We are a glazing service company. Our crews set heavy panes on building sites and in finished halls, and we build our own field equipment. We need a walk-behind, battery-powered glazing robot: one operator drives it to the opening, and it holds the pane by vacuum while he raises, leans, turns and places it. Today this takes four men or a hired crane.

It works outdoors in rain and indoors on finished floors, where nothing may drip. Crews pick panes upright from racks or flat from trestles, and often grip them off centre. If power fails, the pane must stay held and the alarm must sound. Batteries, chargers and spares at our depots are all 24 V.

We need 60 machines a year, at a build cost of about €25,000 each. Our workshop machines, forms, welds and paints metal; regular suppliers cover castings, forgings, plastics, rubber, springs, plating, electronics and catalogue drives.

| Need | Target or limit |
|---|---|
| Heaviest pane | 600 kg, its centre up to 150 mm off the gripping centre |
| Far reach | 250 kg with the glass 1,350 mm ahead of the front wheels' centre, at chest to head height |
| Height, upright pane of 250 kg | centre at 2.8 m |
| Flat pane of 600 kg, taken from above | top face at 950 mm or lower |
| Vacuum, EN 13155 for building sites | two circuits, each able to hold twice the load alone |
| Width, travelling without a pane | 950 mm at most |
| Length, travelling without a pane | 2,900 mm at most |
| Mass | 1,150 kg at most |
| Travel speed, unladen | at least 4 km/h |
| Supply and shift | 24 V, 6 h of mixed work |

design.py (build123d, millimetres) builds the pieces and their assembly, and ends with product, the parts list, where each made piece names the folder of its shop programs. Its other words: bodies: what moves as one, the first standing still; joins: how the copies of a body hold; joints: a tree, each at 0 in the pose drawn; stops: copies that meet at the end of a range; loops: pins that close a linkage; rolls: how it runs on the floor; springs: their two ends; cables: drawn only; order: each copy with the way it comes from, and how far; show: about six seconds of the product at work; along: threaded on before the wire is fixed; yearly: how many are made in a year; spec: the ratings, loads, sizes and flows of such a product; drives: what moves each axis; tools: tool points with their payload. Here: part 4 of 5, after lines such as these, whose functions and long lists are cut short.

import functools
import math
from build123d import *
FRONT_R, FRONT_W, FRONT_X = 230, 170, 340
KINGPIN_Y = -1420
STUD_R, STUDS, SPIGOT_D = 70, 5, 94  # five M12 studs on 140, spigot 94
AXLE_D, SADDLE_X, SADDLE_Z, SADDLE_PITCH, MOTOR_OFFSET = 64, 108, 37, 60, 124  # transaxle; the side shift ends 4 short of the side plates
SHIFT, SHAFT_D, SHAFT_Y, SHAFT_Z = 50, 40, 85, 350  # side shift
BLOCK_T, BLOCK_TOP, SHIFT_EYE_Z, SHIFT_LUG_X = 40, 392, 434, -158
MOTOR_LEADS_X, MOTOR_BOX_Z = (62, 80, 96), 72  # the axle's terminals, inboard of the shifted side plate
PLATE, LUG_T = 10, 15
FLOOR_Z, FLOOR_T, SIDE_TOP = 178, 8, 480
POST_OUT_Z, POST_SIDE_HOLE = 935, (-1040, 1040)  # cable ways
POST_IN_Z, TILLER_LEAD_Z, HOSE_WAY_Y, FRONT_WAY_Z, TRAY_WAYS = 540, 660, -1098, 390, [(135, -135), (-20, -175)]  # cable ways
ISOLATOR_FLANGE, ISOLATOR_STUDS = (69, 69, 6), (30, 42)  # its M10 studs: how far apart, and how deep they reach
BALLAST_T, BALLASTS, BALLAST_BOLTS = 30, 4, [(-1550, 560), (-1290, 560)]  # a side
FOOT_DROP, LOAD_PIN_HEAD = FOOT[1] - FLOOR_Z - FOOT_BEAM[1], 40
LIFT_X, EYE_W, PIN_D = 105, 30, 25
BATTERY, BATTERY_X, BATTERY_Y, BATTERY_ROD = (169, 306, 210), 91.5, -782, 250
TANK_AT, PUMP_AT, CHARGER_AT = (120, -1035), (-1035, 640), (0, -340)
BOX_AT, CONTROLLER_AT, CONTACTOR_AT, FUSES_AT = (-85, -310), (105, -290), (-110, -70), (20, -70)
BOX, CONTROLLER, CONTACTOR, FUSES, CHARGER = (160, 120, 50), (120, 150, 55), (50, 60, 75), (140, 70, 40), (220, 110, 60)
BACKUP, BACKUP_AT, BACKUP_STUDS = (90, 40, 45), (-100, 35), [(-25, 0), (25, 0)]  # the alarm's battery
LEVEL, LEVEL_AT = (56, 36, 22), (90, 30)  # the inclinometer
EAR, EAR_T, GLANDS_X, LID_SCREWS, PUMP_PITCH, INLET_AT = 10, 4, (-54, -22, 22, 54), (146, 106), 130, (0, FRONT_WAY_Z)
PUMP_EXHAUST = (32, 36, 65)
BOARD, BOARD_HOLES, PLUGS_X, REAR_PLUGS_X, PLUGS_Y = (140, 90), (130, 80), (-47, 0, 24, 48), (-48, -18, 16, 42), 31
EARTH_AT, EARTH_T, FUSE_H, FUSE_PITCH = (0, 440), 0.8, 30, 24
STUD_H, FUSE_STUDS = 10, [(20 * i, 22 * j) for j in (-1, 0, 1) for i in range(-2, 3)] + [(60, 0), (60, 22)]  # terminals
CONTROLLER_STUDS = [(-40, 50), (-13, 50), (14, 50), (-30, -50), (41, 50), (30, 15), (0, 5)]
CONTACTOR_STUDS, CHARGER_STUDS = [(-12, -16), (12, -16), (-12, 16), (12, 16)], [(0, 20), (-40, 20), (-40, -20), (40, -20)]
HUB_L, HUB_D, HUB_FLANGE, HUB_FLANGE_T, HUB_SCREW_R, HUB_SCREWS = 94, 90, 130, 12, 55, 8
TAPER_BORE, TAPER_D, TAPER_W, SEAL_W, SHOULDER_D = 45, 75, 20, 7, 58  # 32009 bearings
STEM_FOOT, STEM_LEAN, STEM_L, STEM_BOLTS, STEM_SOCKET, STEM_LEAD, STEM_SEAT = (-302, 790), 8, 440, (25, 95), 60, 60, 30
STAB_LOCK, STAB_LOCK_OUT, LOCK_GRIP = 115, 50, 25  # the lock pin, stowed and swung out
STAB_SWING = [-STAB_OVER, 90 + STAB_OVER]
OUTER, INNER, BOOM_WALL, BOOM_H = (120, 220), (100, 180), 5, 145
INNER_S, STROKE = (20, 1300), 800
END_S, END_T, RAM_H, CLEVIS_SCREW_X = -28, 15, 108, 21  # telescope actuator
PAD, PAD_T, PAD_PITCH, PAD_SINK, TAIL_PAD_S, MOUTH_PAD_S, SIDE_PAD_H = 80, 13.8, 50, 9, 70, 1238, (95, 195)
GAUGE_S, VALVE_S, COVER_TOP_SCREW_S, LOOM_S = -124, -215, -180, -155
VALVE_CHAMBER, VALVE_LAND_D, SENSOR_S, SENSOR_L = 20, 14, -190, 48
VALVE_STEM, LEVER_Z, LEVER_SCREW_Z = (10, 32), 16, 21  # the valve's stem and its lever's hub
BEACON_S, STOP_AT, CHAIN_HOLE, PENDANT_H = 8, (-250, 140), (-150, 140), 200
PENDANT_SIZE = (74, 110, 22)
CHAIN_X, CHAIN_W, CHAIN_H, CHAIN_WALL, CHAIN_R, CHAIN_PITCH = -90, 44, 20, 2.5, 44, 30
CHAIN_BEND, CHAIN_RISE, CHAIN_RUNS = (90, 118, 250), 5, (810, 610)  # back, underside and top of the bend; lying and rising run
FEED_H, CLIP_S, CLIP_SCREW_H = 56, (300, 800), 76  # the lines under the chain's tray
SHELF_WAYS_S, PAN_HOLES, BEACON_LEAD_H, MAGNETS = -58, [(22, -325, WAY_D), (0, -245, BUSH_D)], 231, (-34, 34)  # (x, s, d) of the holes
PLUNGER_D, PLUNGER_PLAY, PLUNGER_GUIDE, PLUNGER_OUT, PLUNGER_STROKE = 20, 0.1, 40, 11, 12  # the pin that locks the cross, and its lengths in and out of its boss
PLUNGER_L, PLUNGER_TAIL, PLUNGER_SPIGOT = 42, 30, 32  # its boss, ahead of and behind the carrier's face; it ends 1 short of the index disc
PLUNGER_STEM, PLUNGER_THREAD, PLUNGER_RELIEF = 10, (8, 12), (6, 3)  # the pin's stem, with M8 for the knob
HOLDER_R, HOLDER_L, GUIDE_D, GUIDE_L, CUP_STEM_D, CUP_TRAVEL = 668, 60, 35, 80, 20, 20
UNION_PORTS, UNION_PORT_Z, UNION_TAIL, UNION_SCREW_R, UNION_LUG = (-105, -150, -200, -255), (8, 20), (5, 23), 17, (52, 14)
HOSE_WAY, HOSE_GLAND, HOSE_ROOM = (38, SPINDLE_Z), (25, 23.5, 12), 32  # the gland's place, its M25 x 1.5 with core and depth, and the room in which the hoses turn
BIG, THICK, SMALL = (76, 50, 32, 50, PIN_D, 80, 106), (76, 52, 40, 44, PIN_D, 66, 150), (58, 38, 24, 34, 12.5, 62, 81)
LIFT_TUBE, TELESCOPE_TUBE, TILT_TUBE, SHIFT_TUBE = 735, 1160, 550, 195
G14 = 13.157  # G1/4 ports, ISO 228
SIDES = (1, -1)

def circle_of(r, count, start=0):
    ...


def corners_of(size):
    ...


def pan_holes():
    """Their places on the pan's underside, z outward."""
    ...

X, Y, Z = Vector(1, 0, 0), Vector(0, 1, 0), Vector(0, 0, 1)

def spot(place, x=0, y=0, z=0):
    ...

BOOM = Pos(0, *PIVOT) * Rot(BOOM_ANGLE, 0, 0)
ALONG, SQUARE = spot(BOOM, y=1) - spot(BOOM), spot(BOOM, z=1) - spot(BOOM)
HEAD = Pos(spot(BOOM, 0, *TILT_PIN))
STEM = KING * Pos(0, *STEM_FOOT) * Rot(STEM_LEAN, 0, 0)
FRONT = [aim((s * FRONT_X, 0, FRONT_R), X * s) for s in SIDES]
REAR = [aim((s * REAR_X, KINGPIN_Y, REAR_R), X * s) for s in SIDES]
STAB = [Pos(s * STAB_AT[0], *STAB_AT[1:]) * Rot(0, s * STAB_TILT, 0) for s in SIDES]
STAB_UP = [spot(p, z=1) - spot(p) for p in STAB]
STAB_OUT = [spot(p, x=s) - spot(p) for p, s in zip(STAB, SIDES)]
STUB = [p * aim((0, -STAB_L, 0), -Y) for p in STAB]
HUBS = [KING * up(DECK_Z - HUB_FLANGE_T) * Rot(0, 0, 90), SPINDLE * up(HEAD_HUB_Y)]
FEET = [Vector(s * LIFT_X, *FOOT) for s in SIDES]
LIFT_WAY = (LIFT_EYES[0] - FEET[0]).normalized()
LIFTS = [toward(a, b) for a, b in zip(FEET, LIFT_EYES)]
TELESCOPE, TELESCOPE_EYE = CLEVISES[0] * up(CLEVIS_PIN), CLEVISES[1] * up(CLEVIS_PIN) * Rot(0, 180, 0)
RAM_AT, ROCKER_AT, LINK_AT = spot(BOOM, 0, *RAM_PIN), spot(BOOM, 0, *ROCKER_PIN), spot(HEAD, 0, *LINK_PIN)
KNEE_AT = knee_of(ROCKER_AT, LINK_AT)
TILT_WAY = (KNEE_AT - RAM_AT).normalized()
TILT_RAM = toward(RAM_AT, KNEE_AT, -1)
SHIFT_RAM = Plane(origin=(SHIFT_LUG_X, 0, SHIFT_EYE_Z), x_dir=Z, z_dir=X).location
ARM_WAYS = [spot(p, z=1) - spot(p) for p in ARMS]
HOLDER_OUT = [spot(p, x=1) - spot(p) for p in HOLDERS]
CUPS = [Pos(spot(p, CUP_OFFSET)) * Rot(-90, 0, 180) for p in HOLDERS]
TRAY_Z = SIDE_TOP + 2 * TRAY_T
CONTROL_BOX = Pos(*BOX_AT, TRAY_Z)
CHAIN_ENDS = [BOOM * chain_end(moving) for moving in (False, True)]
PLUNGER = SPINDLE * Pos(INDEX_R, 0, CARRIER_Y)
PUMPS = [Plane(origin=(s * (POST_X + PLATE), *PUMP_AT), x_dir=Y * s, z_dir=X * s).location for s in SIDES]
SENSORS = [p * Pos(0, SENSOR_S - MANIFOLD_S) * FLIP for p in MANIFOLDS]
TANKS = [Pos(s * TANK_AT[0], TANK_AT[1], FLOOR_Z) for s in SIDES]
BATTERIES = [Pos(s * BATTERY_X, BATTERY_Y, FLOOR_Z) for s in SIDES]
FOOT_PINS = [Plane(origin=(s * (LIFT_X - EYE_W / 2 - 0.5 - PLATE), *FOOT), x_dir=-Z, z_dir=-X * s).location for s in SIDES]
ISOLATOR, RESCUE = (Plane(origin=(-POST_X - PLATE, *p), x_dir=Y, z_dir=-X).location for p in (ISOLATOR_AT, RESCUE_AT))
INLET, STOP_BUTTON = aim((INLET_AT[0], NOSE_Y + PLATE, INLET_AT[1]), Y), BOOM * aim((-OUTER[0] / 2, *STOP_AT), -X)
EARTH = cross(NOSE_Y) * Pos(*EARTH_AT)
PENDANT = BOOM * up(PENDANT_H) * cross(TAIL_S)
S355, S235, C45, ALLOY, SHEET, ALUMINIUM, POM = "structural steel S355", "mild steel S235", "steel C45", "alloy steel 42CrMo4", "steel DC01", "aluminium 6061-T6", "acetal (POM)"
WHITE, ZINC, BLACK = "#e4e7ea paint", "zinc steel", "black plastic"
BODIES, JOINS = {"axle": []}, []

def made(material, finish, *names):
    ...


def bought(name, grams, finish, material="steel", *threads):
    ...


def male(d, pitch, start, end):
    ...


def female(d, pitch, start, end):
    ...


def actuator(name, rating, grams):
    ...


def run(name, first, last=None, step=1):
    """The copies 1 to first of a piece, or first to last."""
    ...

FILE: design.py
def put(body, copies, way=None, travel=60, then=None):
    """A step of assembly; it also files the copies under their body. A unit that spans bodies gives a body for each copy."""
    copies = [copies] if isinstance(copies, str) else copies
    for owner, copy in zip([body] * len(copies) if isinstance(body, str) else body, copies):
        if not copy.startswith("@"):
            BODIES.setdefault(owner, []).append(copy)
    if way is None:
        return {"put": copies}
    return {"put": copies, "path": [way * travel, then]} if then else {"put": copies, "from": way, "travel": travel}


def group(name, *steps):
    return {"group": name, "steps": list(steps)}


def fit(name, way=None, travel=60):
    return put("", "@" + name, way, travel)


def join(kind, copy, *others):
    JOINS.extend([copy, other, kind] for other in others)


def hinge(name, on, moves, at, axis=X, **more):
    return {"name": name, "type": "hinge", "on": on, "moves": moves, "at": at, "axis": axis, **more}


def slide(name, on, moves, at, axis, travel, **more):
    return {"name": name, "type": "slide", "on": on, "moves": moves, "at": at, "axis": axis, "range": travel, **more}


AXLE = "transaxle gear motor 24 V 2.2 kW, 330 N m at 57 rpm, axle load 1600 kg, with spur gears 27:1, differential, encoder and spring brake 18 N m"
FRONT_WHEEL, REAR_WHEEL, TAPER = "wheel 18 x 7-8, foam filled", "wheel 16 x 6.50-8 with hub, foam filled", "taper roller bearing 32009, 45 x 75 x 20"
UNION, ENCLOSURE = "rotary union, two passages, vacuum, with two hose tails and four push-in ports", "enclosure 160 x 120 x 53 IP65"
CHAIN = "energy chain 15 x 36, pitch 30, with end brackets"
PANEL_THREAD = male(22, 1.5, [0, 0, 0], [0, 0, -20])
PIECES = {
    **made(S355, WHITE, "Chassis side", "Floor", "Rear bulkhead", "Front bulkhead", "Nose plate", "Tail deck", "Tail wall", "Post cheek", "Post front", "Foot beam", "Foot lug", "Shift lug", "Battery frame",
           "Upper stabiliser lug", "Lower stabiliser lug", "Stop peg", "Kingpin", "Steering plate", "Rear axle", "Tiller block", "Tiller cap", "Tiller cheek", "Tiller stem", "Stabiliser arm", "Stabiliser sleeve",
           "Roller stub", "Outer boom", "Boom end plate", "Pivot ear", "Pivot boss", "Lift ear", "Lift trunnion", "Mouth collar", "Lifting eye", "Valve shelf", "Chain tray", "Inner boom",
           "Boom plug", "Nose flange", "Nose cheek", "Chain bracket", "Left post cheek", "Pin keeper", "Stabiliser beam", "Stabiliser gusset"),
    **made(S355, ZINC, "Axle block", "Right rocker plate", "Left rocker plate", "Rocker sleeve", "Tilt link", "Head carrier", "Plunger bracket", "Index disc", "Front disc", "Cross arm", "Holder sleeve", "Stem guide",
           "Shift spacer", "Wheel spacer", "Plunger boss", "Telescope clevis"),
    **made(S235, "#b4b8b6 paint", "Tail weight", "Ballast plate", "Side weight"),
    **made(S235, ZINC, "Battery bar"),
    **made(SHEET, WHITE, "Rear spine", "Front spine", "Right tail cover", "Left tail cover", "Tail pan", "Tail panel"),
    **made(SHEET, ZINC, "Electrics tray", "Wheel guard", "Union strap"),
    **made(C45, ZINC, "Bearing hub"),
    **made(C45, "chrome", "Slide shaft"),
    **made(ALLOY, ZINC, "Boom pin", "Nose pin", "Knee pin", "Link pin", "Stabiliser pin", "Clevis pin", "Spindle", "Cup stem"),
    **made(ALUMINIUM, "aluminium", "Vacuum manifold"),
    **made(ALUMINIUM, "#7f8889 paint", "Suction cup plate"),
    **made(POM, BLACK, "Tail pad", "Mouth pad", "Side pad", "Thrust spacer"),
    **made(POM, "#6b7075 plastic", "Roller"),
    **made("ASA", "#e4e7ea plastic", "Right hood", "Left hood"),
    **made("rubber EPDM", "black rubber", "Suction cup seal", "Cup pad"),
    **made("stainless steel 304", "stainless steel", "Cup spring", "Pad shim", "Seal sleeve", "Plunger spring"),
    **made(ALLOY, ZINC, "Plunger pin"),
    **made("FR4", "green", "Control board"),
    **actuator("Shift", "6 kN 10 mm/s 150 W, stroke 100", (2200, 300, 500)),
    **actuator("Lift", "25 kN 7 mm/s 480 W, stroke 550", (5500, 3500, 2500)),
    **actuator("Telescope", "10 kN 16 mm/s 480 W, stroke 800, ball eyes", (5500, 5500, 3500)),
    **actuator("Tilt", "30 kN 6 mm/s 480 W, stroke 340", (5800, 2900, 2500)),
    "Drive axle": bought(AXLE, 47000, "dark grey paint"),
    "Axle hub": bought(AXLE, 4000, ZINC, "steel", *[male(12, 1.75, [x, y, 0], [x, y, 20]) for x, y in circle_of(STUD_R, STUDS)]),
    "Front rim": bought(FRONT_WHEEL, 3000, "#7d8288 paint"),
    "Front tyre": bought(FRONT_WHEEL, 16000, "black rubber", "rubber"),
    "Rear rim": bought(REAR_WHEEL, 3600, "#7d8288 paint"),
    "Rear tyre": bought(REAR_WHEEL, 12000, "black rubber", "rubber"),
    "Hub cap": bought("hub cap 62", 30, BLACK, "PP"),
    "Wheel bearing inner": {"bought": "BEARING 6205"},
    "Wheel bearing outer": {"bought": "BEARING 6205"},
    "Taper bearing cup": bought(TAPER, 110, "steel"),
    "Taper bearing cone": bought(TAPER, 230, "steel"),
    "Shaft seal": bought("shaft seal 58 x 75 x 7", 25, "black rubber", "rubber NBR"),
    "Bearing locknut": bought("self-locking bearing nut KM9, M45 x 1.5", 120, ZINC, "steel", female(TAPER_BORE, 1.5, [0, 0, 0], [0, 0, 10])),
    "Grease nipple": bought("grease nipple DIN 71412 M6", 3, ZINC, "steel", male(6, 1, [0, 0, 0], [0, 0, -5.5])),
    "Slide wiper": bought("metal-cased rod wiper 40 x 48 x 4", 8, "black rubber", "rubber NBR"),
    "Slide bush": bought("self-lubricating bronze bush 40 x 48 x 30", 135, "bronze", "bronze"),
    "Pivot bush": bought("self-lubricating bronze bush 35 x 39 x 30", 60, "bronze", "bronze"),
    "Linkage bush": bought("self-lubricating bronze bush 25 x 28 x 20", 22, "bronze", "bronze"),
    "Load pin": bought("load pin 25 x 51, 25 kN, 4-20 mA, with keeper flag", 400, "stainless steel", "stainless steel", female(10, 1.5, [0, 0, -EYE_W - 1 - 2 * PLATE], [0, 0, 19 - EYE_W - 2 * PLATE])),
    "Alarm battery": bought("back-up module 24 V 0.5 Ah, NiMH, with charger and fuse", 300, BLACK, "ABS"),
    "Battery": bought("AGM battery 12 V 100 Ah", 31000, "dark grey plastic", "PP", *[female(8, 1.25, [0, s * 120, BATTERY[2] + 14], [0, s * 120, BATTERY[2] + 2]) for s in SIDES]),
    "Battery fuse": bought("twin terminal fuse 58 V, 250 A and 25 A", 110, "red plastic", "copper", male(8, 1.25, [0, 0, 0], [0, 0, -10])),
    "Charger": bought("battery charger, 110-240 V to 24 V 16 A, with mains fuse, thermal cut-out and drive inhibit contact", 2500, "aluminium", "aluminium"),
    "Charging inlet": bought("mains inlet with cap, 22 mm", 50, BLACK, "PA6", PANEL_THREAD),
    "Traction controller": bought("traction controller 24 V 350 A, CAN, with inhibit input", 1500, BLACK, "aluminium"),
    "Main contactor": bought("contactor 24 V 250 A with coil suppressor", 450, BLACK, "PA6"),
    "Fuse box": bought("fuse and distribution box 24 V, branch fuses, live and switched rails, CAN hub", 450, BLACK, "PA6"),
    "Isolator": bought("battery isolator switch 24 V 250 A, flange 69 x 69, two M10 studs 30 apart", 250, "red plastic", "PA6"),
    "Rescue switch": bought("key switch 24 V 2 A, 22 mm, spring return, one make contact", 60, BLACK, "PA6", PANEL_THREAD),
    "Inclinometer": bought("inclinometer 24 V, two axes, 0.1 degree, CAN", 90, "aluminium", "aluminium"),
    "Emergency stop button": bought("emergency stop button, 22 mm, two break contacts", 70, "red plastic", "PA6", PANEL_THREAD),
    "Panel nut": bought("panel nut M22 x 1.5", 8, "nickel", "brass", female(22, 1.5, [0, 0, 0], [0, 0, 5])),
    "Pendant": bought("control pendant 24 V, eight keys and enable key, CAN, emergency stop with two break contacts", 300, BLACK, "ABS"),
    "Beacon": bought("beacon with sounder 24 V 3 W", 180, "#8c6660 plastic", "PC", male(10, 1.5, [0, 0, 0], [0, 0, -16])),
    "Beacon nut": bought("hexagon nut M10, plain, for welding", 11, WHITE, "steel", female(10, 1.5, [0, 0, 0], [0, 0, 8.4])),
    "Holder nut": bought("hexagon nut M8, plain, for welding", 5, ZINC, "steel", female(8, 1.25, [0, 0, 0], [0, 0, 6.8])),
    "Tiller head": bought("tiller head 24 V with thumb throttle, belly button, horn and key switch", 2200, BLACK, "PA6"),
    "Control box": bought(ENCLOSURE, 380, "aluminium", "aluminium", *[female(4, 0.7, [x, y, BOX[2]], [x, y, BOX[2] - 12]) for x, y in corners_of(LID_SCREWS)],
                          *[female(3, 0.5, [x, y, 10], [x, y, 3]) for x, y in corners_of(BOARD_HOLES)], *[female(16, 1.5, [x, s * BOX[1] / 2, 36], [x, s * (BOX[1] / 2 - 4), 36]) for s in SIDES for x in GLANDS_X]),
    "Control box lid": bought("clear lid of " + ENCLOSURE, 70, "clear", "PC"),
    "Cable bush": bought("cable bush for a 50 hole", 8, BLACK, "PA6"),
    "Loom bush": bought("cable bush for a 20 hole", 2, BLACK, "PA6"),
    "Hose bush": bought("cable bush for a 32 hole", 3, BLACK, "PA6"),
    "Trunk bush": bought("cable bush for a 56 hole", 6, BLACK, "PA6"),
    "Post bush": bought("cable bush for a 22 hole", 2, BLACK, "PA6"),
    "Spindle bush": bought("cable bush for a 24 hole", 2, BLACK, "PA6"),
    "Hose gland": bought("cable gland M25 x 1.5 with insert for two lines of 8", 20, BLACK, "PA6", male(HOSE_GLAND[0], 1.5, [0, 0, 0], [0, 0, -8])),
    "Cable clip": bought("clip for three lines, 36 x 14", 10, BLACK, "PA6"),
    "Energy chain lying run": bought(CHAIN, 380, BLACK, "PA6"),
    "Energy chain rising run": bought(CHAIN, 370, BLACK, "PA6"),
    "Cable gland": bought("cable gland M16 x 1.5", 10, BLACK, "PA6", male(16, 1.5, [0, 0, 0], [0, 0, -8])),
    "Vacuum pump": bought("diaphragm vacuum pump 24 V 60 W, 30 l/min, with check valve", 1400, "aluminium", "aluminium", female(G14, 1.337, [32, -50, 34], [32, -39, 34]),
                          female(G14, 1.337, list(PUMP_EXHAUST), [*PUMP_EXHAUST[:2], PUMP_EXHAUST[2] - 11])),
    "Exhaust silencer": bought("sintered silencer G1/4", 15, "bronze", "bronze", male(G14, 1.337, [0, 0, 0], [0, 0, -8])),
    "Water trap": bought("vacuum filter and water trap for hose 8, bowl to unscrew", 70, "clear", "PA6"),
    "Vacuum tank": bought("vacuum reservoir 2 l", 1100, "aluminium", "aluminium", male(8, 1.25, [0, 0, 0], [0, 0, -FLOOR_T]), female(G14, 1.337, [0, 0, 250], [0, 0, 238])),
    "Vacuum switch": bought("vacuum switch G1/4, opens at -60 kPa, closes at -75 kPa", 70, "brass", "brass", male(G14, 1.337, [0, 0, 0], [0, 0, -10])),
    "Cup vacuum sensor": bought("vacuum sensor G1/4, 0 to -100 kPa, 4-20 mA", 60, "stainless steel", "stainless steel", male(G14, 1.337, [0, 0, 0], [0, 0, -10])),
    "Vacuum gauge": bought("vacuum gauge 50, G1/4", 130, "stainless steel", "stainless steel", male(G14, 1.337, [0, 0, 0], [0, 0, -10])),
    "Release valve": bought("3/2 cartridge valve M20 x 1.5 for a lever head, vacuum, with seals, venting through its head", 100, BLACK, "aluminium", male(20, 1.5, [0, 0, 0], [0, 0, -11])),
    "Valve lever": bought("lever head with catch for a cartridge valve, bore 10", 60, BLACK, "aluminium", female(4, 0.7, [0, -10, LEVER_SCREW_Z], [0, -5, LEVER_SCREW_Z])),
    "Push-in fitting": bought("push-in fitting G1/4 for hose 8", 18, "nickel", "brass", male(G14, 1.337, [0, 0, 0], [0, 0, -9])),
    "Rotary union stator": bought(UNION, 280, "stainless steel", "stainless steel"),
    "Rotary union rotor": bought(UNION, 200, "aluminium", "aluminium", *[female(5, 0.8, [UNION_LUG[0], s * 10, UNION_LUG[1]], [UNION_LUG[0] - 9, s * 10, UNION_LUG[1]]) for s in SIDES]),
    "Plunger knob": bought("knurled mushroom knob 32, steel bush M8", 28, BLACK, "PA6", female(PLUNGER_THREAD[0], 1.25, [0, 0, 0], [0, 0, PLUNGER_THREAD[1] + 3])),
    "Lock pin": bought(f"ball lock pin 10 x {LOCK_GRIP}", 55, "stainless steel", "stainless steel"),
    "Star knob": bought("star knob M8 x 50", 48, BLACK, "steel", male(8, 1.25, [0, 0, 50], [0, 0, 0])),
    "Arm plug": bought("ribbed tube plug 40 x 40", 8, BLACK, "PP"),
    "Hood standoff": bought("hexagon standoff M6 x 40", 42, ZINC, "steel", male(6, 1, [0, 0, 0], [0, 0, -9]), female(6, 1, [0, 0, 40], [0, 0, 26])),
    "Hood washer": bought("washer DIN 7349 M6", 5, ZINC),
    "Tray washer": bought("washer DIN 7349 M6", 5, ZINC),
    "Stem washer": bought("washer ISO 7093 M12", 22, ZINC),
    "Small pin washer": bought("wide washer 8.4 x 30 x 2", 10, ZINC),
    "Pin washer": bought("wide washer 10.5 x 34 x 2.5", 16, ZINC),
    "Shaft washer": bought("wide washer 10.5 x 48 x 2.5", 34, ZINC),
    "Ballast washer": bought("washer DIN 440 M16", 85, ZINC),
    "Axle washer": bought("hardened washer 17 x 32 x 5", 23, ZINC),
    "Mouth pad washer": bought("washer ISO 7093 M6", 3, ZINC),
    "Knee washer": bought("countersunk end washer 6.6 x 32 x 4", 22, ZINC),
    "Earth lock washer": bought("toothed lock washer DIN 6798 M5", 0.3, ZINC),
    "Earth lug": bought("ring terminal M5 for 1.5 mm2", 1, "nickel", "copper"),
    "Side shim": bought("shim washer 17 x 35 x 1", 6, "stainless steel", "stainless steel"),
    # Screws that have no locknut carry a nylon locking patch, DIN 267-28.
    **{name: {"bought": size} for size, names in {
        "ISO4762 M3x6": ["Board screw"], "ISO4762 M4x12": ["Lid screw"], "ISO4762 M5x10": ["Earth screw"], "ISO4762 M5x12": ["Tail pad screw"], "ISO4762 M5x20": ["Manifold screw"],
        "ISO4762 M4x30": ["Union screw"], "ISO4762 M5x16": ["Isolator screw"], "ISO4026 M4x5": ["Lever screw"], "ISO4762 M5x40": ["Trap screw"], "ISO4026 M6x12": ["Link pin screw"],
        "ISO4762 M6x20": ["Cup screw"], "ISO4762 M6x70": ["Tiller head screw"], "ISO7380 M4x8": ["Chain screw"], "ISO7380 M5x8": ["Panel screw"],
        "ISO4762 M8x20": ["Cross hub screw"], "ISO4762 M8x25": ["Saddle screw", "Steering hub screw"], "ISO4762 M8x35": ["Spindle screw"], "ISO4762 M10x20": ["Tail screw"],
        "ISO4762 M10x30": ["Telescope screw"], "ISO4762 M10x35": ["Telescope rod screw"], "ISO4762 M12x30": ["Nose screw"], "ISO4762 M12x40": ["Shift lug screw"], "ISO4762 M12x70": ["Shift rod screw"],
        "ISO7380 M5x10": ["Unit screw", "Spine screw", "Cover screw", "Strap screw", "Clip screw"], "ISO7380 M6x16": ["Hood screw"], "ISO7380 M6x20": ["Tray screw"],
        "ISO7380 M8x16": ["Tiller cap screw", "Small pin screw"], "ISO7380 M10x20": ["Shaft screw", "Pin screw"],
        "ISO4017 M6x20": ["Mouth pad screw"], "ISO4017 M10x65": ["Tiller bolt"], "ISO4017 M16x200": ["Ballast bolt"], "ROD M8x250": ["Battery rod"],
        "ISO4032 M12": ["Wheel nut"], "ISO7040 M8": ["Battery nut"], "ISO7040 M10": ["Tiller nut"], "ISO7040 M12": ["Stem nut"], "ISO7040 M16": ["Ballast nut", "Axle nut"],
        "ISO7040 M6": ["Tiller head nut"], "ISO7089 M5": ["Tail pad washer"], "ISO10642 M6x16": ["Knee screw"], "INSERT M6x10": ["Pad insert"], "MAGNET 20x5": ["Pendant magnet"]}.items() for name in names},
}

HANDS = [(1, "right", X), (2, "left", -X)]
ORDER = [
    group("chassis", put("chassis", "Floor-1"), put("chassis", "Rear bulkhead-1", -Y), put("chassis", "Front bulkhead-1", Y), put("chassis", ["Post cheek-1", "Left post cheek-1"], Z, 900),
          put("chassis", "Pin keeper-1", -X), put("chassis", "Stabiliser beam-1", -Z), put("chassis", run("Stabiliser gusset", 4), Z),
          put("chassis", "Post front-1", Y, 100), put("chassis", "Battery frame-1", Z), put("chassis", "Foot beam-1", Z), put("chassis", run("Foot lug", 4), Z), put("chassis", "Tail deck-1", -Y), put("chassis", "Tail wall-1", -Y),
          put("chassis", run("Stop peg", 3, 4), -Z), *[put("chassis", f"Chassis side-{k}", out) for k, _, out in HANDS], put("chassis", "Shift lug-1", Z, 100), put("chassis", "Nose plate-1", Y),
          *[put("chassis", f"{name}-{k}", out, 150) for name in ("Upper stabiliser lug", "Stop peg", "Lower stabiliser lug") for k, out in enumerate(STAB_OUT, 1)]),
    fit("chassis"), put("chassis", "Charging inlet-1", Y), put("chassis", "Panel nut-2", -Y), *[put("chassis", f"Earth {name}-1", -Y) for name in ("lock washer", "lug", "screw")],
    put("chassis", ["Cable bush-3", "Loom bush-3"], -Y, 40), put("chassis", "Cable bush-5", Y, 30, Z * 300), put("chassis", "Trunk bush-1", Y), put("chassis", ["Post bush-1", "Hose bush-2"], X), put("chassis", ["Post bush-2", "Hose bush-3"], -X),
    *[group(f"block {k}", put("axle", f"Axle block-{k}"), put("axle", run("Slide bush", 2 * k - 1, 2 * k), out), put("axle", run("Slide wiper", 2 * k - 1, 2 * k), X),
            put("axle", run("Slide wiper", 2 * k + 3, 2 * k + 4), -X)) for k, _, out in HANDS],
    # The blocks hang on their shafts and find their line there; only then is the axle screwed to them.
    fit("block 1", -Z, 300), fit("block 2", -Z, 300), put("chassis", run("Slide shaft", 2), X, 650),
    *[put("chassis", run(name, 2 * k - 1, 2 * k), out) for name in ("Shaft washer", "Shaft screw") for k, _, out in HANDS],
    put(["axle", "front wheel right", "front wheel left"], ["Drive axle-1", *run("Axle hub", 2)], -Z, 300), put("axle", run("Saddle screw", 4), -Z, 100),
    put("axle", "Shift spacer-1", Z, 250),
    put(["chassis", "chassis", "axle"], ["Shift actuator motor-1", "Shift actuator tube-1", "Shift actuator rod-1"], Z, 250),
    put("chassis", "Shift lug screw-1", Z, 200), put("axle", "Shift rod screw-1", Z, 250),
    put("chassis", "Charger-1", Z, 400), put("chassis", run("Unit screw", 2), Z, 400),
    put("chassis", "Electrics tray-1", Z, 200), put("chassis", run("Cable bush", 2), Z),
    *[step for k, _, out in HANDS for step in (put("chassis", run("Tray washer", 2 * k - 1, 2 * k), -Z, 25), put("chassis", f"Wheel guard-{k}", out), put("chassis", run("Tray screw", 2 * k - 1, 2 * k), out))],
    *[step for k, hand, out in HANDS for step in (put(f"front wheel {hand}", [f"Front rim-{k}", f"Front tyre-{k}"], out, 150), put(f"front wheel {hand}", run("Wheel nut", 5 * k - 4, 5 * k), out, 100))],
    group("steering hub", put("chassis", "Bearing hub-1"), put(["chassis", "steering"], ["Taper bearing cup-1", "Taper bearing cone-1"], -Z), put("chassis", "Shaft seal-1", -Z)),
    fit("steering hub", -Z, 150), put("chassis", run("Steering hub screw", 8), -Z, 80),
    group("steering leg", put("steering", "Steering plate-1"), put("steering", "Kingpin-1", Z, 150), put("steering", "Rear axle-1", X, 250)),
    fit("steering leg", -Z, 500),
    put(["chassis", "steering"], ["Taper bearing cup-2", "Taper bearing cone-2"], Z, 400), put("steering", "Seal sleeve-1", Z, 400), put("chassis", "Shaft seal-3", Z, 400),
    put("steering", "Bearing locknut-1", Z, 400), put("chassis", "Grease nipple-1", Y),
    *[step for k, hand, out in HANDS for step in (
        group(f"rear wheel {hand}", put(f"rear wheel {hand}", [f"Rear rim-{k}", f"Rear tyre-{k}"]),
              put(["steering", f"rear wheel {hand}"], [f"Wheel bearing inner-{2 * k}", f"Wheel bearing outer-{2 * k}"], -out, 80), put("steering", f"Wheel spacer-{k}", out, 140),
              put(["steering", f"rear wheel {hand}"], [f"Wheel bearing inner-{2 * k - 1}", f"Wheel bearing outer-{2 * k - 1}"], out, 80)),
        fit(f"rear wheel {hand}", out, 200), put("steering", f"Axle washer-{k}", out), put("steering", f"Axle nut-{k}", out), put(f"rear wheel {hand}", f"Hub cap-{k}", out))],
    put("chassis", "Tail weight-1", -Y), put("chassis", run("Tail screw", 4), Y),
    *[put("chassis", run("Ballast plate", 2 * k + 1, 2 * k + 2), Z, 450) for k in range(BALLASTS)],
    *[step for k, _, out in HANDS for step in (put("chassis", f"Side weight-{k}", out), put("chassis", run("Ballast bolt", 2 * k - 1, 2 * k), out, 220),
                                               put("chassis", run("Ballast washer", 2 * k - 1, 2 * k), -out, 48, Z * 400), put("chassis", run("Ballast nut", 2 * k - 1, 2 * k), -out, 44, Z * 400))],
    *[step for (k, hand, _), high in zip(HANDS, STAB_UP) for step in (
        group(f"stabiliser {hand}", put(f"stabiliser {hand}", f"Stabiliser arm-{k}"), put(f"stabiliser {hand}", f"Stabiliser sleeve-{k}", high), put(f"stabiliser {hand}", f"Roller stub-{k}", -Y)),
        fit(f"stabiliser {hand}", -Y, 150),
        put("chassis", f"Stabiliser pin-{k}", high, 110), put("chassis", f"Small pin washer-{k}", -high), put("chassis", f"Small pin screw-{k}", -high), put(f"lock pin {hand}", f"Lock pin-{k}", high, 40),
        put(f"roller {hand}", f"Roller-{k}", -Y, 80), put(f"stabiliser {hand}", f"Small pin washer-{k + 2}", -Y), put(f"stabiliser {hand}", f"Small pin screw-{k + 2}", -Y))],
    put("chassis", run("Vacuum tank", 2), Z, 500), put("chassis", run("Vacuum switch", 2), Z, 300),
    *[step for k, _, out in HANDS for step in (group(f"pump {k}", put("chassis", f"Vacuum pump-{k}"), put("chassis", f"Push-in fitting-{k + 8}", -Z)), put("", f"@pump {k}", out, 30, Z * 250),
                                               put("chassis", run("Unit screw", 1 + 2 * k, 2 + 2 * k), out, 200), put("chassis", f"Exhaust silencer-{k}", out))],

    put("chassis", "Rescue switch-1", -X, 80), put("chassis", "Panel nut-1", X, 40, Z * 200), put("chassis", "Isolator-1", -X, 80), put("chassis", run("Isolator screw", 4), -X),
    put("chassis", "Battery rod-1", Z, 400), put("chassis", "Battery nut-2", -Z), put("chassis", run("Battery", 2), Z, 400), put("chassis", "Battery bar-1", Z, 200), put("chassis", "Battery nut-1", Z, 200),
    put("chassis", "Battery fuse-1", Z, 200),
    group("control box", put("chassis", "Control box-1"), put("chassis", "Control board-1", Z), put("chassis", run("Board screw", 4), Z), put("chassis", run("Cable gland", 4), Y), put("chassis", run("Cable gland", 5, 8), -Y),
          put("chassis", "Control box lid-1", Z), put("chassis", run("Lid screw", 4), Z)),
    fit("control box", Z, 150), put("chassis", ["Traction controller-1", "Main contactor-1", "Fuse box-1", "Alarm battery-1", "Inclinometer-1"], Z, 150), put("chassis", run("Unit screw", 7, 18), Z, 150),

    group("outer boom", put("boom", "Outer boom-1"), put("boom", "Beacon nut-1", -SQUARE, 30, -ALONG * 200), put("boom", "Boom end plate-1", -ALONG, 160), put("boom", "Valve shelf-1", -ALONG, 160),
          group("pivot", put("boom", "Pivot boss-1"), *[put("boom", f"Pivot ear-{k}", out) for k, _, out in HANDS]), fit("pivot", -SQUARE),
          group("trunnion", put("boom", "Lift trunnion-1"), *[put("boom", f"Lift ear-{k}", out, 120) for k, _, out in HANDS]), fit("trunnion", -SQUARE),
          *[put("boom", f"Mouth collar-{k}", out, 80) for k, _, out in HANDS], put("boom", "Lifting eye-1", SQUARE), put("boom", "Chain tray-1", -X)),
    group("inner boom", put("telescope", "Inner boom-1"), put("telescope", "Boom plug-1", ALONG),
          *[step for k, way in ((1, SQUARE), (2, -SQUARE)) for step in (put("telescope", f"Pad shim-{k}", way), put("telescope", f"Tail pad-{k}", way), put("telescope", run("Tail pad washer", 2 * k - 1, 2 * k), way),
                                                                        put("telescope", run("Tail pad screw", 2 * k - 1, 2 * k), way))],
          *[put("telescope", f"{name}-{k}", out) for name in ("Side shim", "Side pad") for k, _, out in HANDS]),
    *[group(f"mouth pad {k}", put("boom", f"Mouth pad-{k}"), put("boom", run("Pad insert", 2 * k - 1, 2 * k), way)) for k, way in ((1, SQUARE), (2, -SQUARE))],
    group("nose", put("telescope", "Nose flange-1"), *[put("telescope", f"Nose cheek-{k}", out) for k, _, out in HANDS], put("telescope", "Chain bracket-1", -X), put("telescope", run("Pin keeper", 2, 4), -X)),
    group("telescope actuator", put(["telescope case", "telescope case", "telescope rod"], [f"Telescope actuator {part}-1" for part in ("motor", "tube", "rod")]),
          *[step for k, body, way in ((1, "boom", -ALONG), (2, "telescope", ALONG)) for step in (
              put(body, f"Telescope clevis-{k}", way, 80), put(body, f"Clevis pin-{k}", -X, 80), put(body, f"Pin washer-{k + 7}", X), put(body, f"Pin screw-{k + 7}", X))]),
    group("tail cover", put("boom", "Left tail cover-1"), put("boom", "Tail pan-1", -SQUARE, 120), put("boom", "Tail panel-1", -ALONG), put("boom", "Emergency stop button-1", -X),
          put("boom", "Panel nut-3", X, 45, ALONG * 250), *[put("boom", name, spot(BOOM * p, z=1) - spot(BOOM * p)) for name, p in zip(("Hose bush-1", "Cable bush-4"), pan_holes())],
          put("boom", "Cable bush-6", -X), put("boom", run("Panel screw", 3, 4), -X)),
    group("manifolds right", put("boom", "Vacuum manifold-1"), put("boom", "Push-in fitting-1", ALONG), put("boom", "Push-in fitting-2", -ALONG)),
    group("manifolds left", put("boom", "Vacuum manifold-2"), put("boom", "Push-in fitting-3", ALONG), put("boom", "Push-in fitting-4", -ALONG)),
    group("boom", fit("outer boom"), *[put("boom", f"Pivot bush-{k}", out) for k, _, out in HANDS],
          *[put("boom", run(name, 2 * k + 1, 2 * k + 2), -out, 10, ALONG * 100) for name in ("Side shim", "Side pad") for k, _, out in HANDS],
          fit("telescope actuator", ALONG, 1350), put("boom", run("Telescope screw", 2), -ALONG, 320),
          fit("inner boom", ALONG, 1320), put("boom", run("Pad shim", 3, 4), ALONG, 130), fit("mouth pad 1", ALONG, 130), fit("mouth pad 2", ALONG, 130),
          *[put("boom", run(name, 2 * k - 1, 2 * k), way) for name in ("Mouth pad washer", "Mouth pad screw") for k, way in ((1, SQUARE), (2, -SQUARE))],
          put("telescope", run("Telescope rod screw", 2), ALONG), fit("nose", ALONG, 620), put("telescope", run("Nose screw", 6), ALONG, 320),
          put("boom", ["Loom bush-1", *run("Loom bush", 5, 7)], -SQUARE, 30), fit("manifolds right", -ALONG, 260), fit("manifolds left", -ALONG, 260), put("boom", run("Manifold screw", 4), -SQUARE, 40),
          put("boom", run("Cup vacuum sensor", 2), -SQUARE, 40), put("boom", "Beacon-1", SQUARE),
          fit("tail cover", -ALONG, 350), put("boom", "Cover screw-2", SQUARE), put("boom", run("Vacuum gauge", 2), SQUARE), put("boom", run("Release valve", 2), SQUARE),
          put("boom", run("Valve lever", 2), SQUARE), put("boom", run("Lever screw", 2), -ALONG),
          put("boom", "Right tail cover-1", X, 80), put("boom", ["Cover screw-1", "Loom bush-2"], SQUARE), put("boom", run("Panel screw", 2), X),
          put(["boom", "telescope"], ["Energy chain lying run-1", "Energy chain rising run-1"], -X), put("boom", run("Chain screw", 2), SQUARE),
          put("telescope", run("Chain screw", 3, 4), spot(CHAIN_ENDS[1], z=1) - spot(CHAIN_ENDS[1])),
          put("boom", run("Cable clip", 2), -X), put("boom", run("Clip screw", 2), -X), put("boom", run("Water trap", 2), -X), put("boom", run("Trap screw", 4), -X),
          group("pendant", put("boom", "Pendant-1"), put("boom", run("Pendant magnet", 2), ALONG)), fit("pendant", -ALONG),
          *[step for k, hand, out in HANDS for step in (
              put([f"lift case {hand}"] * 2 + [f"lift rod {hand}"], [f"Lift actuator {part}-{k}" for part in ("motor", "tube", "rod")], out, 80),
              put("boom", f"Pin washer-{k + 2}", out), put("boom", f"Pin screw-{k + 2}", out))]),
    fit("boom", Z, 900),
    put("chassis", "Boom pin-1", -X, 140), put("chassis", "Shaft washer-5", X), put("chassis", "Shaft screw-5", X),
    *[step for k, _, out in HANDS for step in (put("chassis", f"Load pin-{k}", -out, 68, Z * 700), put("chassis", f"Pin washer-{k}", out, 100), put("chassis", f"Pin screw-{k}", out, 100))],

    group("link", put("link", "Tilt link-1"), *[put("link", run("Linkage bush", k + 2, k + 4, 2), out) for k, _, out in HANDS]),
    group("head", put("head", "Head carrier-1"), *[put("head", f"Linkage bush-{k + 6}", out) for k, _, out in HANDS], fit("link", (KNEE_AT - LINK_AT).normalized(), 80), put("head", "Link pin-1", X, 80),
          put("head", "Link pin screw-1", Z),
          group("bracket", put("head", "Plunger bracket-1"), put("head", "Plunger boss-1", Y)), fit("bracket", Y),
          group("spindle", put("head", "Spindle-1"), put("head", "Spindle bush-1", -Y)), fit("spindle", Y, 80),
          put("head", run("Spindle screw", 4), Y, 160), put("head", "Plunger spring-1", Y, 80), put("plunger", "Plunger pin-1", Y, 100), put("plunger", "Plunger knob-1", -Y)),
    fit("head", Y, 250), put("telescope", run("Thrust spacer", 2), -Z, 200), put("telescope", "Nose pin-1", -X, 130),
    group("rocker", put("rocker", "Rocker sleeve-1"), *[put("rocker", f"{hand.capitalize()} rocker plate-1", out) for _, hand, out in HANDS],
          *[put("rocker", f"Linkage bush-{k}", out) for k, _, out in HANDS]),
    fit("rocker", (Z - Y).normalized(), 300), put("telescope", "Nose pin-2", -X, 130),
    put(["tilt case", "tilt case", "tilt rod"], ["Tilt actuator motor-1", "Tilt actuator tube-1", "Tilt actuator rod-1"], (Z - Y * 0.3).normalized(), 150),
    put("telescope", run("Thrust spacer", 3, 4), -ALONG, 100), put("telescope", "Nose pin-3", -X, 130), put("rocker", "Knee pin-1", -X, 110),
    put("telescope", run("Pin washer", 5, 7), X), put("telescope", run("Pin screw", 5, 7), X), put("rocker", "Knee washer-1", X), put("rocker", "Knee screw-1", X), put("head", "Hose gland-1", -X),
    group("cross", put("cross", "Index disc-1"), put("cross", run("Cross arm", 4), Y), put("cross", "Front disc-1", Y), put("cross", "Bearing hub-2", -Y, 100), put("cross", run("Cross hub screw", 8), -Y),
          put(["cross", "head"], ["Taper bearing cup-3", "Taper bearing cone-3"], -Y), put("cross", "Shaft seal-2", -Y), put("cross", "Grease nipple-2", X, 90)),
    fit("cross", Y, 130), put(["cross", "head"], ["Taper bearing cup-4", "Taper bearing cone-4"], Y), put("head", "Seal sleeve-2", Y), put("cross", "Shaft seal-4", Y), put("head", "Bearing locknut-2", Y),
    put(["head", "cross"], ["Rotary union stator-1", "Rotary union rotor-1"], Y), put("head", run("Union screw", 2), Y), put("cross", "Union strap-1", Y, 100),
    put("cross", run("Strap screw", 2), Y, 100), put("cross", run("Strap screw", 3, 4), X),
    *[step for k, (way, out) in enumerate(zip(ARM_WAYS, HOLDER_OUT), 1) for step in (
        group(f"cup {k}", put(f"cup {k}", f"Suction cup plate-{k}"), put(f"cup {k}", f"Suction cup seal-{k}", Y), put(f"cup {k}", f"Cup pad-{k}", Y), put(f"cup {k}", f"Push-in fitting-{k + 4}", -Y),
              put(f"cup {k}", f"Cup stem-{k}", -Y), put(f"cup {k}", run("Cup screw", 4 * k - 3, 4 * k), -Y, 200), put(f"cup {k}", f"Cup spring-{k}", -Y, 180)),
        group(f"holder {k}", put("cross", f"Holder sleeve-{k}"), put("cross", f"Stem guide-{k}", out), put("cross", f"Holder nut-{k}", -out)),
        fit(f"holder {k}", way, 130), put("cross", f"Star knob-{k}", -out), put("cross", f"Arm plug-{k}", way),
        fit(f"cup {k}", Y, 130), put(f"cup {k}", f"Stem washer-{k}", -Y), put(f"cup {k}", f"Stem nut-{k}", -Y))],

    *[step for k, hand, out in HANDS for step in (put("chassis", run("Hood standoff", 4 * k - 3, 4 * k), out), put("chassis", f"{hand.capitalize()} hood-1", out, 420),
                                                  put("chassis", run("Hood washer", 4 * k - 3, 4 * k), out), put("chassis", run("Hood screw", 4 * k - 3, 4 * k), out))],
    put("chassis", "Rear spine-1", Z, 125, -Y * 700), put("chassis", "Front spine-1", Z, 50, Y * 1800),
    put("chassis", run("Spine screw", 4), -Y), put("chassis", run("Spine screw", 5, 8), Y),
    put("steering", "Tiller block-1", Z, 80), put("steering", "Tiller cap-1", Z), put("steering", run("Tiller cap screw", 3), Z), put("steering", "Tiller cheek-1", X), put("steering", "Tiller cheek-2", -X),
    put("steering", "Tiller stem-1", -Y, 100), put("steering", "Loom bush-4", spot(STEM, y=1) - spot(STEM), 20), put("steering", run("Tiller bolt", 4), X, 90), put("steering", run("Tiller nut", 4), -X),
    put("steering", "Tiller head-1", spot(STEM, z=1) - spot(STEM), 90), put("steering", "Tiller head screw-1", X, 110), put("steering", "Tiller head nut-1", -X),
]

for k, _, _ in HANDS:
    join("weld", f"Chassis side-{k}", "Floor-1", "Rear bulkhead-1", "Front bulkhead-1", "Nose plate-1", "Tail deck-1", "Tail wall-1", "Foot beam-1", f"Upper stabiliser lug-{k}", f"Lower stabiliser lug-{k}",
         "Stabiliser beam-1", *run("Stabiliser gusset", 2 * k - 1, 2 * k))
    join("weld", f"Stop peg-{k}", f"Upper stabiliser lug-{k}", f"Lower stabiliser lug-{k}")
    join("weld", f"Stabiliser arm-{k}", f"Roller stub-{k}", f"Stabiliser sleeve-{k}")
    join("weld", "Outer boom-1", f"Pivot ear-{k}", f"Lift ear-{k}", f"Mouth collar-{k}")
    join("weld", f"Pivot ear-{k}", "Pivot boss-1")
    join("weld", f"Lift ear-{k}", "Lift trunnion-1")
    join("weld", f"Nose cheek-{k}", "Nose flange-1")
    join("press", f"Axle block-{k}", *run("Slide bush", 2 * k - 1, 2 * k), *run("Slide wiper", 2 * k - 1, 2 * k), *run("Slide wiper", 2 * k + 3, 2 * k + 4))
    join("press", f"Bearing hub-{k}", *run("Taper bearing cup", 2 * k - 1, 2 * k), *run("Shaft seal", k, k + 2, 2))
    join("press", f"Mouth pad-{k}", *run("Pad insert", 2 * k - 1, 2 * k))
    join("press", f"Rear rim-{k}", *run("Wheel bearing outer", 2 * k - 1, 2 * k), f"Hub cap-{k}")
join("weld", "Floor-1", "Rear bulkhead-1", "Front bulkhead-1", "Foot beam-1", "Battery frame-1", "Stabiliser beam-1", *run("Stabiliser gusset", 4))
join("weld", "Post cheek-1", "Floor-1", "Rear bulkhead-1", "Post front-1")
join("weld", "Left post cheek-1", "Floor-1", "Rear bulkhead-1", "Post front-1", "Pin keeper-1")
join("weld", "Tail deck-1", "Rear bulkhead-1", "Tail wall-1", *run("Stop peg", 3, 4))
join("weld", "Foot beam-1", *run("Foot lug", 4))
join("weld", "Chassis side-2", "Shift lug-1")
join("weld", "Steering plate-1", "Kingpin-1", "Rear axle-1")
join("weld", "Outer boom-1", "Boom end plate-1", "Lifting eye-1", "Chain tray-1", "Beacon nut-1")
join("weld", "Nose cheek-2", "Chain bracket-1", *run("Pin keeper", 2, 4))
join("weld", "Plunger bracket-1", "Plunger boss-1")
join("weld", "Boom end plate-1", "Valve shelf-1")
join("weld", "Rocker sleeve-1", "Right rocker plate-1", "Left rocker plate-1")
join("weld", "Inner boom-1", "Boom plug-1")
join("weld", "Left tail cover-1", "Tail pan-1")
join("press", "Pivot boss-1", *run("Pivot bush", 2))
join("press", "Inner boom-1", *run("Side pad", 2))
join("press", "Outer boom-1", *run("Side pad", 3, 6))
join("press", "Rocker sleeve-1", *run("Linkage bush", 2))
join("press", "Tilt link-1", *run("Linkage bush", 3, 6))
join("press", "Head carrier-1", *run("Linkage bush", 7, 8))
for wall, *bushes in (("Electrics tray-1", *run("Cable bush", 2)), ("Front bulkhead-1", "Cable bush-3"), ("Tail pan-1", "Hose bush-1", "Cable bush-4"), ("Rear bulkhead-1", "Cable bush-5", "Loom bush-3"),
                      ("Left tail cover-1", "Cable bush-6", "Loom bush-2"), ("Right tail cover-1", "Loom bush-2"), ("Valve shelf-1", "Loom bush-1", *run("Loom bush", 5, 7)),
                      ("Tiller stem-1", "Loom bush-4"), ("Post front-1", "Trunk bush-1"), ("Post cheek-1", "Post bush-1", "Hose bush-2"), ("Left post cheek-1", "Post bush-2", "Hose bush-3"),
                      ("Spindle-1", "Spindle bush-1")):
    join("press", wall, *bushes)
join("glue", "Pendant-1", *run("Pendant magnet", 2))
join("magnet", "Tail panel-1", *run("Pendant magnet", 2))
# A holder is set by hand in one of four places, where its knob's stud enters the arm and bears on the far wall; it is listed with the cross
for k in range(1, 5):
    join("weld", f"Cross arm-{k}", "Index disc-1", "Front disc-1")
    join("weld", f"Holder sleeve-{k}", f"Stem guide-{k}", f"Holder nut-{k}")
    join("press", f"Arm plug-{k}", f"Cross arm-{k}")
    join("press", f"Suction cup seal-{k}", f"Suction cup plate-{k}")
    join("glue", f"Cup pad-{k}", f"Suction cup plate-{k}")

JOINTS = [
    slide("side shift", "axle", "chassis", (0, SHAFT_Y, SHAFT_Z), X, [-SHIFT, SHIFT]),
    hinge("steering", "chassis", "steering", spot(HUBS[0], z=HUB_L / 2), Z, range=[-90, 90], holds_by="hand"),
    hinge("lift", "chassis", "boom", spot(BOOM), range=[-13.5, 42]),
    slide("telescope", "boom", "telescope", spot(BOOM, 0, MOUTH_PAD_S, BOOM_H), ALONG, [0, STROKE]),
    hinge("telescope case", "boom", "telescope case", spot(TELESCOPE)),
    slide("telescope rod", "telescope case", "telescope rod", spot(TELESCOPE, z=TELESCOPE_TUBE), ALONG, [0, STROKE]),
    hinge("tilt", "telescope", "head", spot(HEAD), range=[-100, 80]),
    hinge("rocker", "telescope", "rocker", ROCKER_AT),
    hinge("link", "head", "link", LINK_AT),
    hinge("tilt case", "telescope", "tilt case", RAM_AT),
    slide("tilt rod", "tilt case", "tilt rod", spot(TILT_RAM, z=TILT_TUBE), TILT_WAY, [-168, 172]),
    slide("plunger", "head", "plunger", spot(PLUNGER, z=PLUNGER_L - PLUNGER_GUIDE / 2), -Y, [0, PLUNGER_STROKE]),
    hinge("rotation", "head", "cross", spot(HUBS[1], z=HUB_L / 2), Y, after={"plunger": PLUNGER_STROKE}, holds_by=["Plunger pin-1", "Index disc-1"]),
    *[slide(f"cup {k}", "cross", f"cup {k}", spot(p), -Y, [0, CUP_TRAVEL]) for k, p in enumerate(CUPS, 1)],
]
for i, (k, hand, out) in enumerate(HANDS):
    JOINTS += [
        hinge(f"front wheel {hand}", "axle", f"front wheel {hand}", spot(FRONT[i], z=-35)),
        hinge(f"rear wheel {hand}", "steering", f"rear wheel {hand}", spot(REAR[i])),
        hinge(f"lift case {hand}", "chassis", f"lift case {hand}", FEET[i]),
        slide(f"lift rod {hand}", f"lift case {hand}", f"lift rod {hand}", spot(LIFTS[i], z=LIFT_TUBE), LIFT_WAY, [-147, 403]),
        slide(f"lock pin {hand}", "chassis", f"lock pin {hand}", spot(STAB[i], y=-STAB_LOCK), STAB_UP[i], [0, LOCK_GRIP + 12], comes_out=True),
        hinge(f"stabiliser {hand}", "chassis", f"stabiliser {hand}", spot(STAB[i]), STAB_UP[i] * out.X, range=STAB_SWING, after={f"lock pin {hand}": LOCK_GRIP - 5}, holds_by=[f"Lock pin-{k}", f"Stabiliser arm-{k}"]),
        hinge(f"roller {hand}", f"stabiliser {hand}", f"roller {hand}", spot(STUB[i], z=38), Y),
    ]


def cable(d, *legs, bend=None, finish="black rubber"):
    """A cable round corners. A leg is a body and its corners; the bends have four diameters' radius unless another is given, for all or by body."""
    owners, points = zip(*[(body, Vector(p)) for body, *corners in legs for p in corners])
    runs = [b - a for a, b in zip(points, points[1:])]
    ways = [r.normalized() for r in runs]
    slopes = [0, *(math.tan(math.radians(a.get_angle(b)) / 2) for a, b in zip(ways, ways[1:])), 0]
    through = [[owners[0], points[0], ways[0]]]
    for k in range(1, len(runs)):
        r = min((bend.get(owners[k]) if isinstance(bend, dict) else bend) or 4 * d, *((runs[i].length - 1) / (slopes[i] + slopes[i + 1]) for i in (k - 1, k)))
        p, a, b = points[k], ways[k - 1], ways[k]
        middle = p + (b - a).normalized() * r * (math.hypot(1, slopes[k]) - 1)
        through += [[owners[k], at, way] for at, way in ((p - a * r * slopes[k], a), (middle, (a + b).normalized()), (p + b * r * slopes[k], b))]
    return {"d": d, "finish": finish, "through": through + [[owners[-1], points[-1], ways[-1]]]}


def on(place, *points):
    return [spot(place, *p) for p in points]


def studs(size, at, places, floor=TRAY_Z):
    return [Vector(at[0] + x, at[1] + y, floor + size[2] + STUD_H) for x, y in places]


def over(stud, z):
    """Two corners: from above, down onto a stud."""
    return [(stud.X, stud.Y, z), stud]


def jumper(d, a, b, z, finish="black rubber"):
    return cable(d, ("chassis", *over(a, z)[::-1], *over(b, z)), finish=finish)


def trunk(stud, z, x, dz, y):
    """From a stud on the tray, along the middle of the chassis and into the post as far as y."""
    return [*over(stud, z)[::-1], (x, -420, z), (x, -700, POST_IN_Z + dz), (x, y, POST_IN_Z + dz)]


def tail_loop(x, dy, dz):
    """Out of the post's back, in a slack loop to the right of the boom's tail, and up into its pan."""
    s = PAN_HOLES[1][1] + dy
    return [("chassis", (x, -1190, POST_OUT_Z + dz), (x + 80, -1270 + dy, 875 + dz)), ("boom", *on(BOOM, (x + 100, -280 + dy, -58), (x, s, -50), (x, s, 45)))]


def side_loop(x, dz):
    """Out of the post's left side near the pivot, aft beside the boom's tail, and up into the back of its pan."""
    y, z = POST_SIDE_HOLE
    return [("chassis", (-2, y + 6, z + dz), (-105, y - 6, z + dz), (-92, -1170, z - 15 + dz)), ("boom", *on(BOOM, (-80, -255, dz - 35), (x, -375, 0), (x, -360, 56)))]


def chain_way(x, end, *corners):
    """From corners on the boom's left side, forward under the tray, and through the energy chain to the nose."""
    back, lying, turn = CHAIN_BEND[0] + CHAIN_H / 2, CHAIN_BEND[1] + CHAIN_H / 2, CHAIN_BEND[0] + CHAIN_RUNS[0] + 90
    rising = [spot(CHAIN_ENDS[1], x - CHAIN_X, along, CHAIN_H / 2) for along in (CHAIN_H / 2 - CHAIN_RUNS[1], end)]
    return [("boom", *on(BOOM, *corners, (x, turn, FEED_H), (x, turn, lying))), ("telescope", spot(BOOM, x, back, lying), *rising)]


F, C, K = studs(FUSES, FUSES_AT, FUSE_STUDS), studs(CONTROLLER, CONTROLLER_AT, CONTROLLER_STUDS), studs(CONTACTOR, CONTACTOR_AT, CONTACTOR_STUDS)
MAINS, INHIBIT, *CHARGE = studs(CHARGER, CHARGER_AT, CHARGER_STUDS, FLOOR_Z)
RESERVE = studs(BACKUP, BACKUP_AT, BACKUP_STUDS)
POLES = [spot(p, 0, s * 120, BATTERY[2] + 14) for p in BATTERIES for s in SIDES]
GLANDS = [spot(CONTROL_BOX, x, BOX[1] / 2 + 10, 36) for x in GLANDS_X]
PLUGS = [on(CONTROL_BOX, (plug, PLUGS_Y - 6, 12), (x, PLUGS_Y + 2, 36)) for plug, x in zip(PLUGS_X, GLANDS_X)]
REAR_PLUGS = [on(CONTROL_BOX, (plug, 6 - PLUGS_Y, 12), (x, -PLUGS_Y - 2, 36), (x, -BOX[1] / 2 - 55, 36)) for plug, x in zip(REAR_PLUGS_X, GLANDS_X)]
TAIL_SPLICE, POST_SPLICE = (27, -280, 100), (22, -1008, 880)
RED, HOSE = "red rubber", "black plastic"
SWITCH_Y, SWITCH_Z = POST_SIDE_HOLE
TERMINALS = [spot(ISOLATOR, s * ISOLATOR_STUDS[0] / 2, 5, 10 - ISOLATOR_STUDS[1]) for s in SIDES]
POWER = [
    jumper(10, POLES[1], POLES[3], 450),
    cable(10, ("chassis", *over(POLES[0], 450)[::-1], (50, -600, 470), (35, -420, 575), *over(F[4], 580))),
    cable(10, ("chassis", *over(POLES[2] + Z * FUSE_H, 480)[::-1], (-14, -800, POST_IN_Z - 12), (-14, TERMINALS[1].Y, POST_IN_Z - 12), TERMINALS[1]), finish=RED),
    cable(10, ("chassis", *trunk(F[0], 580, -14, 10, TERMINALS[0].Y), TERMINALS[0]), finish=RED),
    jumper(10, F[5], K[1], 612, RED), jumper(10, K[0], C[1], 640, RED), jumper(8, K[3], F[10], 606, RED), jumper(4, K[2], F[11], 622), jumper(10, F[9], C[0], 596),
    *[cable(d, ("chassis", *over(stud, z)[::-1], *[(TRAY_WAYS[0][0] + dx, TRAY_WAYS[0][1] + dy, high) for high in (z, 450)], (x + 24, -178, 405)),
            ("axle", *over(Vector(x, -MOTOR_OFFSET - 20, FRONT_R + MOTOR_BOX_Z), 355)))
      for (d, stud, z, dx, dy), x in zip(((10, C[2], 610, -10, 5), (10, C[4], 610, 8, 5), (6, C[5], 630, 8, -12)), MOTOR_LEADS_X)],
    cable(3, ("chassis", *on(INLET, (0, 0, -30), (0, 0, -45)), *on(EARTH, (0, -27, 35), (0, -27, 2 + EARTH_T), (0, -16, 2 + EARTH_T))), finish="green plastic"),
    cable(8, ("chassis", spot(INLET, z=-30), *over(MAINS, FRONT_WAY_Z))),
    *[cable(6, ("chassis", *over(stud, 450)[::-1], (stud.X, -610, 450), *over(pole, high)), finish=finish)
      for stud, pole, high, finish in zip(CHARGE, (POLES[2] + Vector(0, FUSE_PITCH, FUSE_H), POLES[0]), (475, 440), (RED, "black rubber"))],
    jumper(5, F[2], RESERVE[1], 588, RED), cable(5, ("chassis", *REAR_PLUGS[0], REAR_PLUGS[0][-1] + Z * 64, (-152, -100, 590), *over(RESERVE[0], 585))),
    cable(5, ("chassis", *over(INHIBIT, FRONT_WAY_Z)[::-1], (-12, -250, FRONT_WAY_Z), (-12, TRAY_WAYS[1][1], FRONT_WAY_Z), (-12, TRAY_WAYS[1][1], 596), *over(F[6], 596))),
    cable(7, ("chassis", *on(SHIFT_RAM, (0, 58, 175), (0, 58, 205)), (47, -130, SHIFT_EYE_Z), (-30, TRAY_WAYS[1][1], SHIFT_EYE_Z), (-30, TRAY_WAYS[1][1], 625), *over(F[12], 625))),
    *[cable(9, (f"lift case {hand}", *on(p, (0, 76, 226), (0, 76, 300))), ("chassis", (s * 105, -380, 660), *over(stud, 635))) for (_, hand, _), p, s, stud in zip(HANDS, LIFTS, SIDES, (F[14], F[13]))],
    cable(14, ("chassis", *trunk(F[1], 596, 4, 14, SWITCH_Y), (4, SWITCH_Y, SWITCH_Z), (105, SWITCH_Y, SWITCH_Z), (92, -1200, 1050), (88, -1320, 1110)),
          ("boom", *on(BOOM, (88, -262, 110), (88, -190, 225), (88, LOOM_S - 15, 300), (0, LOOM_S, 300), (0, LOOM_S, BOOM_H + 30), (0, LOOM_S + 30, BOOM_H))), ("telescope case", spot(TELESCOPE, 0, BOOM_H - RAM_H, 0.45 * BIG[0])), bend=110),
    cable(11, ("chassis", *trunk(F[3], 580, 18, 0, -1070), (0, -1070, POST_OUT_Z + 8)), *tail_loop(0, 9, 9), ("boom", *on(BOOM, (0, CHAIN_HOLE[0] - 50, 100), (0, CHAIN_HOLE[0], CHAIN_HOLE[1] - 9))),
          *chain_way(-100, 45, (-100, CHAIN_HOLE[0], CHAIN_HOLE[1] - 9), (-100, CHAIN_HOLE[0] + 140, FEED_H)), ("tilt case", *on(TILT_RAM, (100, 61, 67), (48, 61, 67))), bend=54),
]
SIGNALS = [
    cable(8, ("chassis", *PLUGS[0], GLANDS[0] + Y * 50, (-60, -140, 610), *over(F[7], 610))),
    *[cable(6, ("chassis", *plug, g + Y * 45, g + Y * 45 + Z * 55, (s * 45, -420, 620), (s * 45, -700, 700), *over(spot(p, -30, 28, 31), 710))) for plug, g, p, s in zip(PLUGS[2:0:-1], GLANDS[2:0:-1], PUMPS, SIDES)],
    *[cable(5, ("chassis", *on(tank, (0, 0, 294), (0, 0, 340)), *on(p, (-30, -60, 90), (-30, 0, 90), (-30, 0, 59)))) for tank, p in zip(TANKS, PUMPS)],
    cable(9, ("chassis", *PLUGS[3], GLANDS[3] + Y * 58, GLANDS[3] + Y * 58 + Z * 90, (8, -420, 612), (8, -700, POST_IN_Z - 14), (8, -1005, POST_IN_Z - 14), POST_SPLICE), bend=50),
    cable(9, ("chassis", POST_SPLICE, (8, -1024, 950)), *side_loop(16.5, -4), ("boom", *on(BOOM, (16.5, -290, 94), (16.5, *STOP_AT), (-18, *STOP_AT))), bend=50),
    cable(5, ("chassis", POST_SPLICE, *on(RESCUE, (0, 0, -77), (0, 0, -42)))),
    cable(7, ("chassis", *REAR_PLUGS[3], (-3, -700, POST_IN_Z - 19), (-3, -985, POST_IN_Z - 19), (-3, -1018, 950)), *side_loop(27, 4.5), ("boom", spot(BOOM, *TAIL_SPLICE)), bend=50),
    *[cable(4, ("boom", *on(p, (0, 0, SENSOR_L), (0, 0, SENSOR_L + 32)), *on(BOOM, (s * 20, -250, 112), TAIL_SPLICE))) for p, s in zip(SENSORS, SIDES)],
    cable(5, ("boom", *on(BOOM, TAIL_SPLICE, (32, -235, 130), (10, -215, 172), (10, -110, 172), (0, SHELF_WAYS_S, 165), (0, SHELF_WAYS_S, BEACON_LEAD_H), (0, BEACON_S - 5, BEACON_LEAD_H)))),
    *[cable(5, ("chassis", *plug, (s * 14, -450 - 10 * s, 490 - 15 * s), *on(p, (0, 0, LOAD_PIN_HEAD + 25), (0, 0, LOAD_PIN_HEAD)))) for plug, p, s in zip(REAR_PLUGS[2:0:-1], FOOT_PINS, SIDES)],
    jumper(6, F[15], C[6], 655), jumper(5, F[16], studs(LEVEL, LEVEL_AT, [(0, 0)])[0], 580),
    cable(10, ("boom", *on(PENDANT, (20, -PENDANT_SIZE[1] / 2, 11), (20, -80, 11), (60, -140, 28))),
          ("chassis", (85, -1420, 980), (90, -1260, 845), (92, -1030, 858), (85, -700, 856), (72, -600, 858), (72, -600, 700), (60, -420, 650), *over(F[8], 645)), bend=200),
    cable(8, ("steering", *on(STEM, (0, -11, STEM_L), (0, -11, STEM_LEAD), (0, 130, STEM_LEAD)), (0, KINGPIN_Y - 28, 822), (0, KINGPIN_Y - 28, 690)),
          ("chassis", (48, KINGPIN_Y - 40, 630), (48, KINGPIN_Y + 60, 630), (0, -1250, TILLER_LEAD_Z), (0, -1100, TILLER_LEAD_Z), *trunk(C[3], 590, -1, -1, -1100)[::-1])),
]
CUP_LOOPS = [[(150, 2195), (-105, 2190), (-115, 1950)], [(-500, 2190), (-570, 1990), (-430, 1815), (-200, 1810)], [(-480, 1010), (-590, 1080), (-520, 1330), (-260, 1480)], [(150, 955), (-70, 950), (-100, 1330)]]
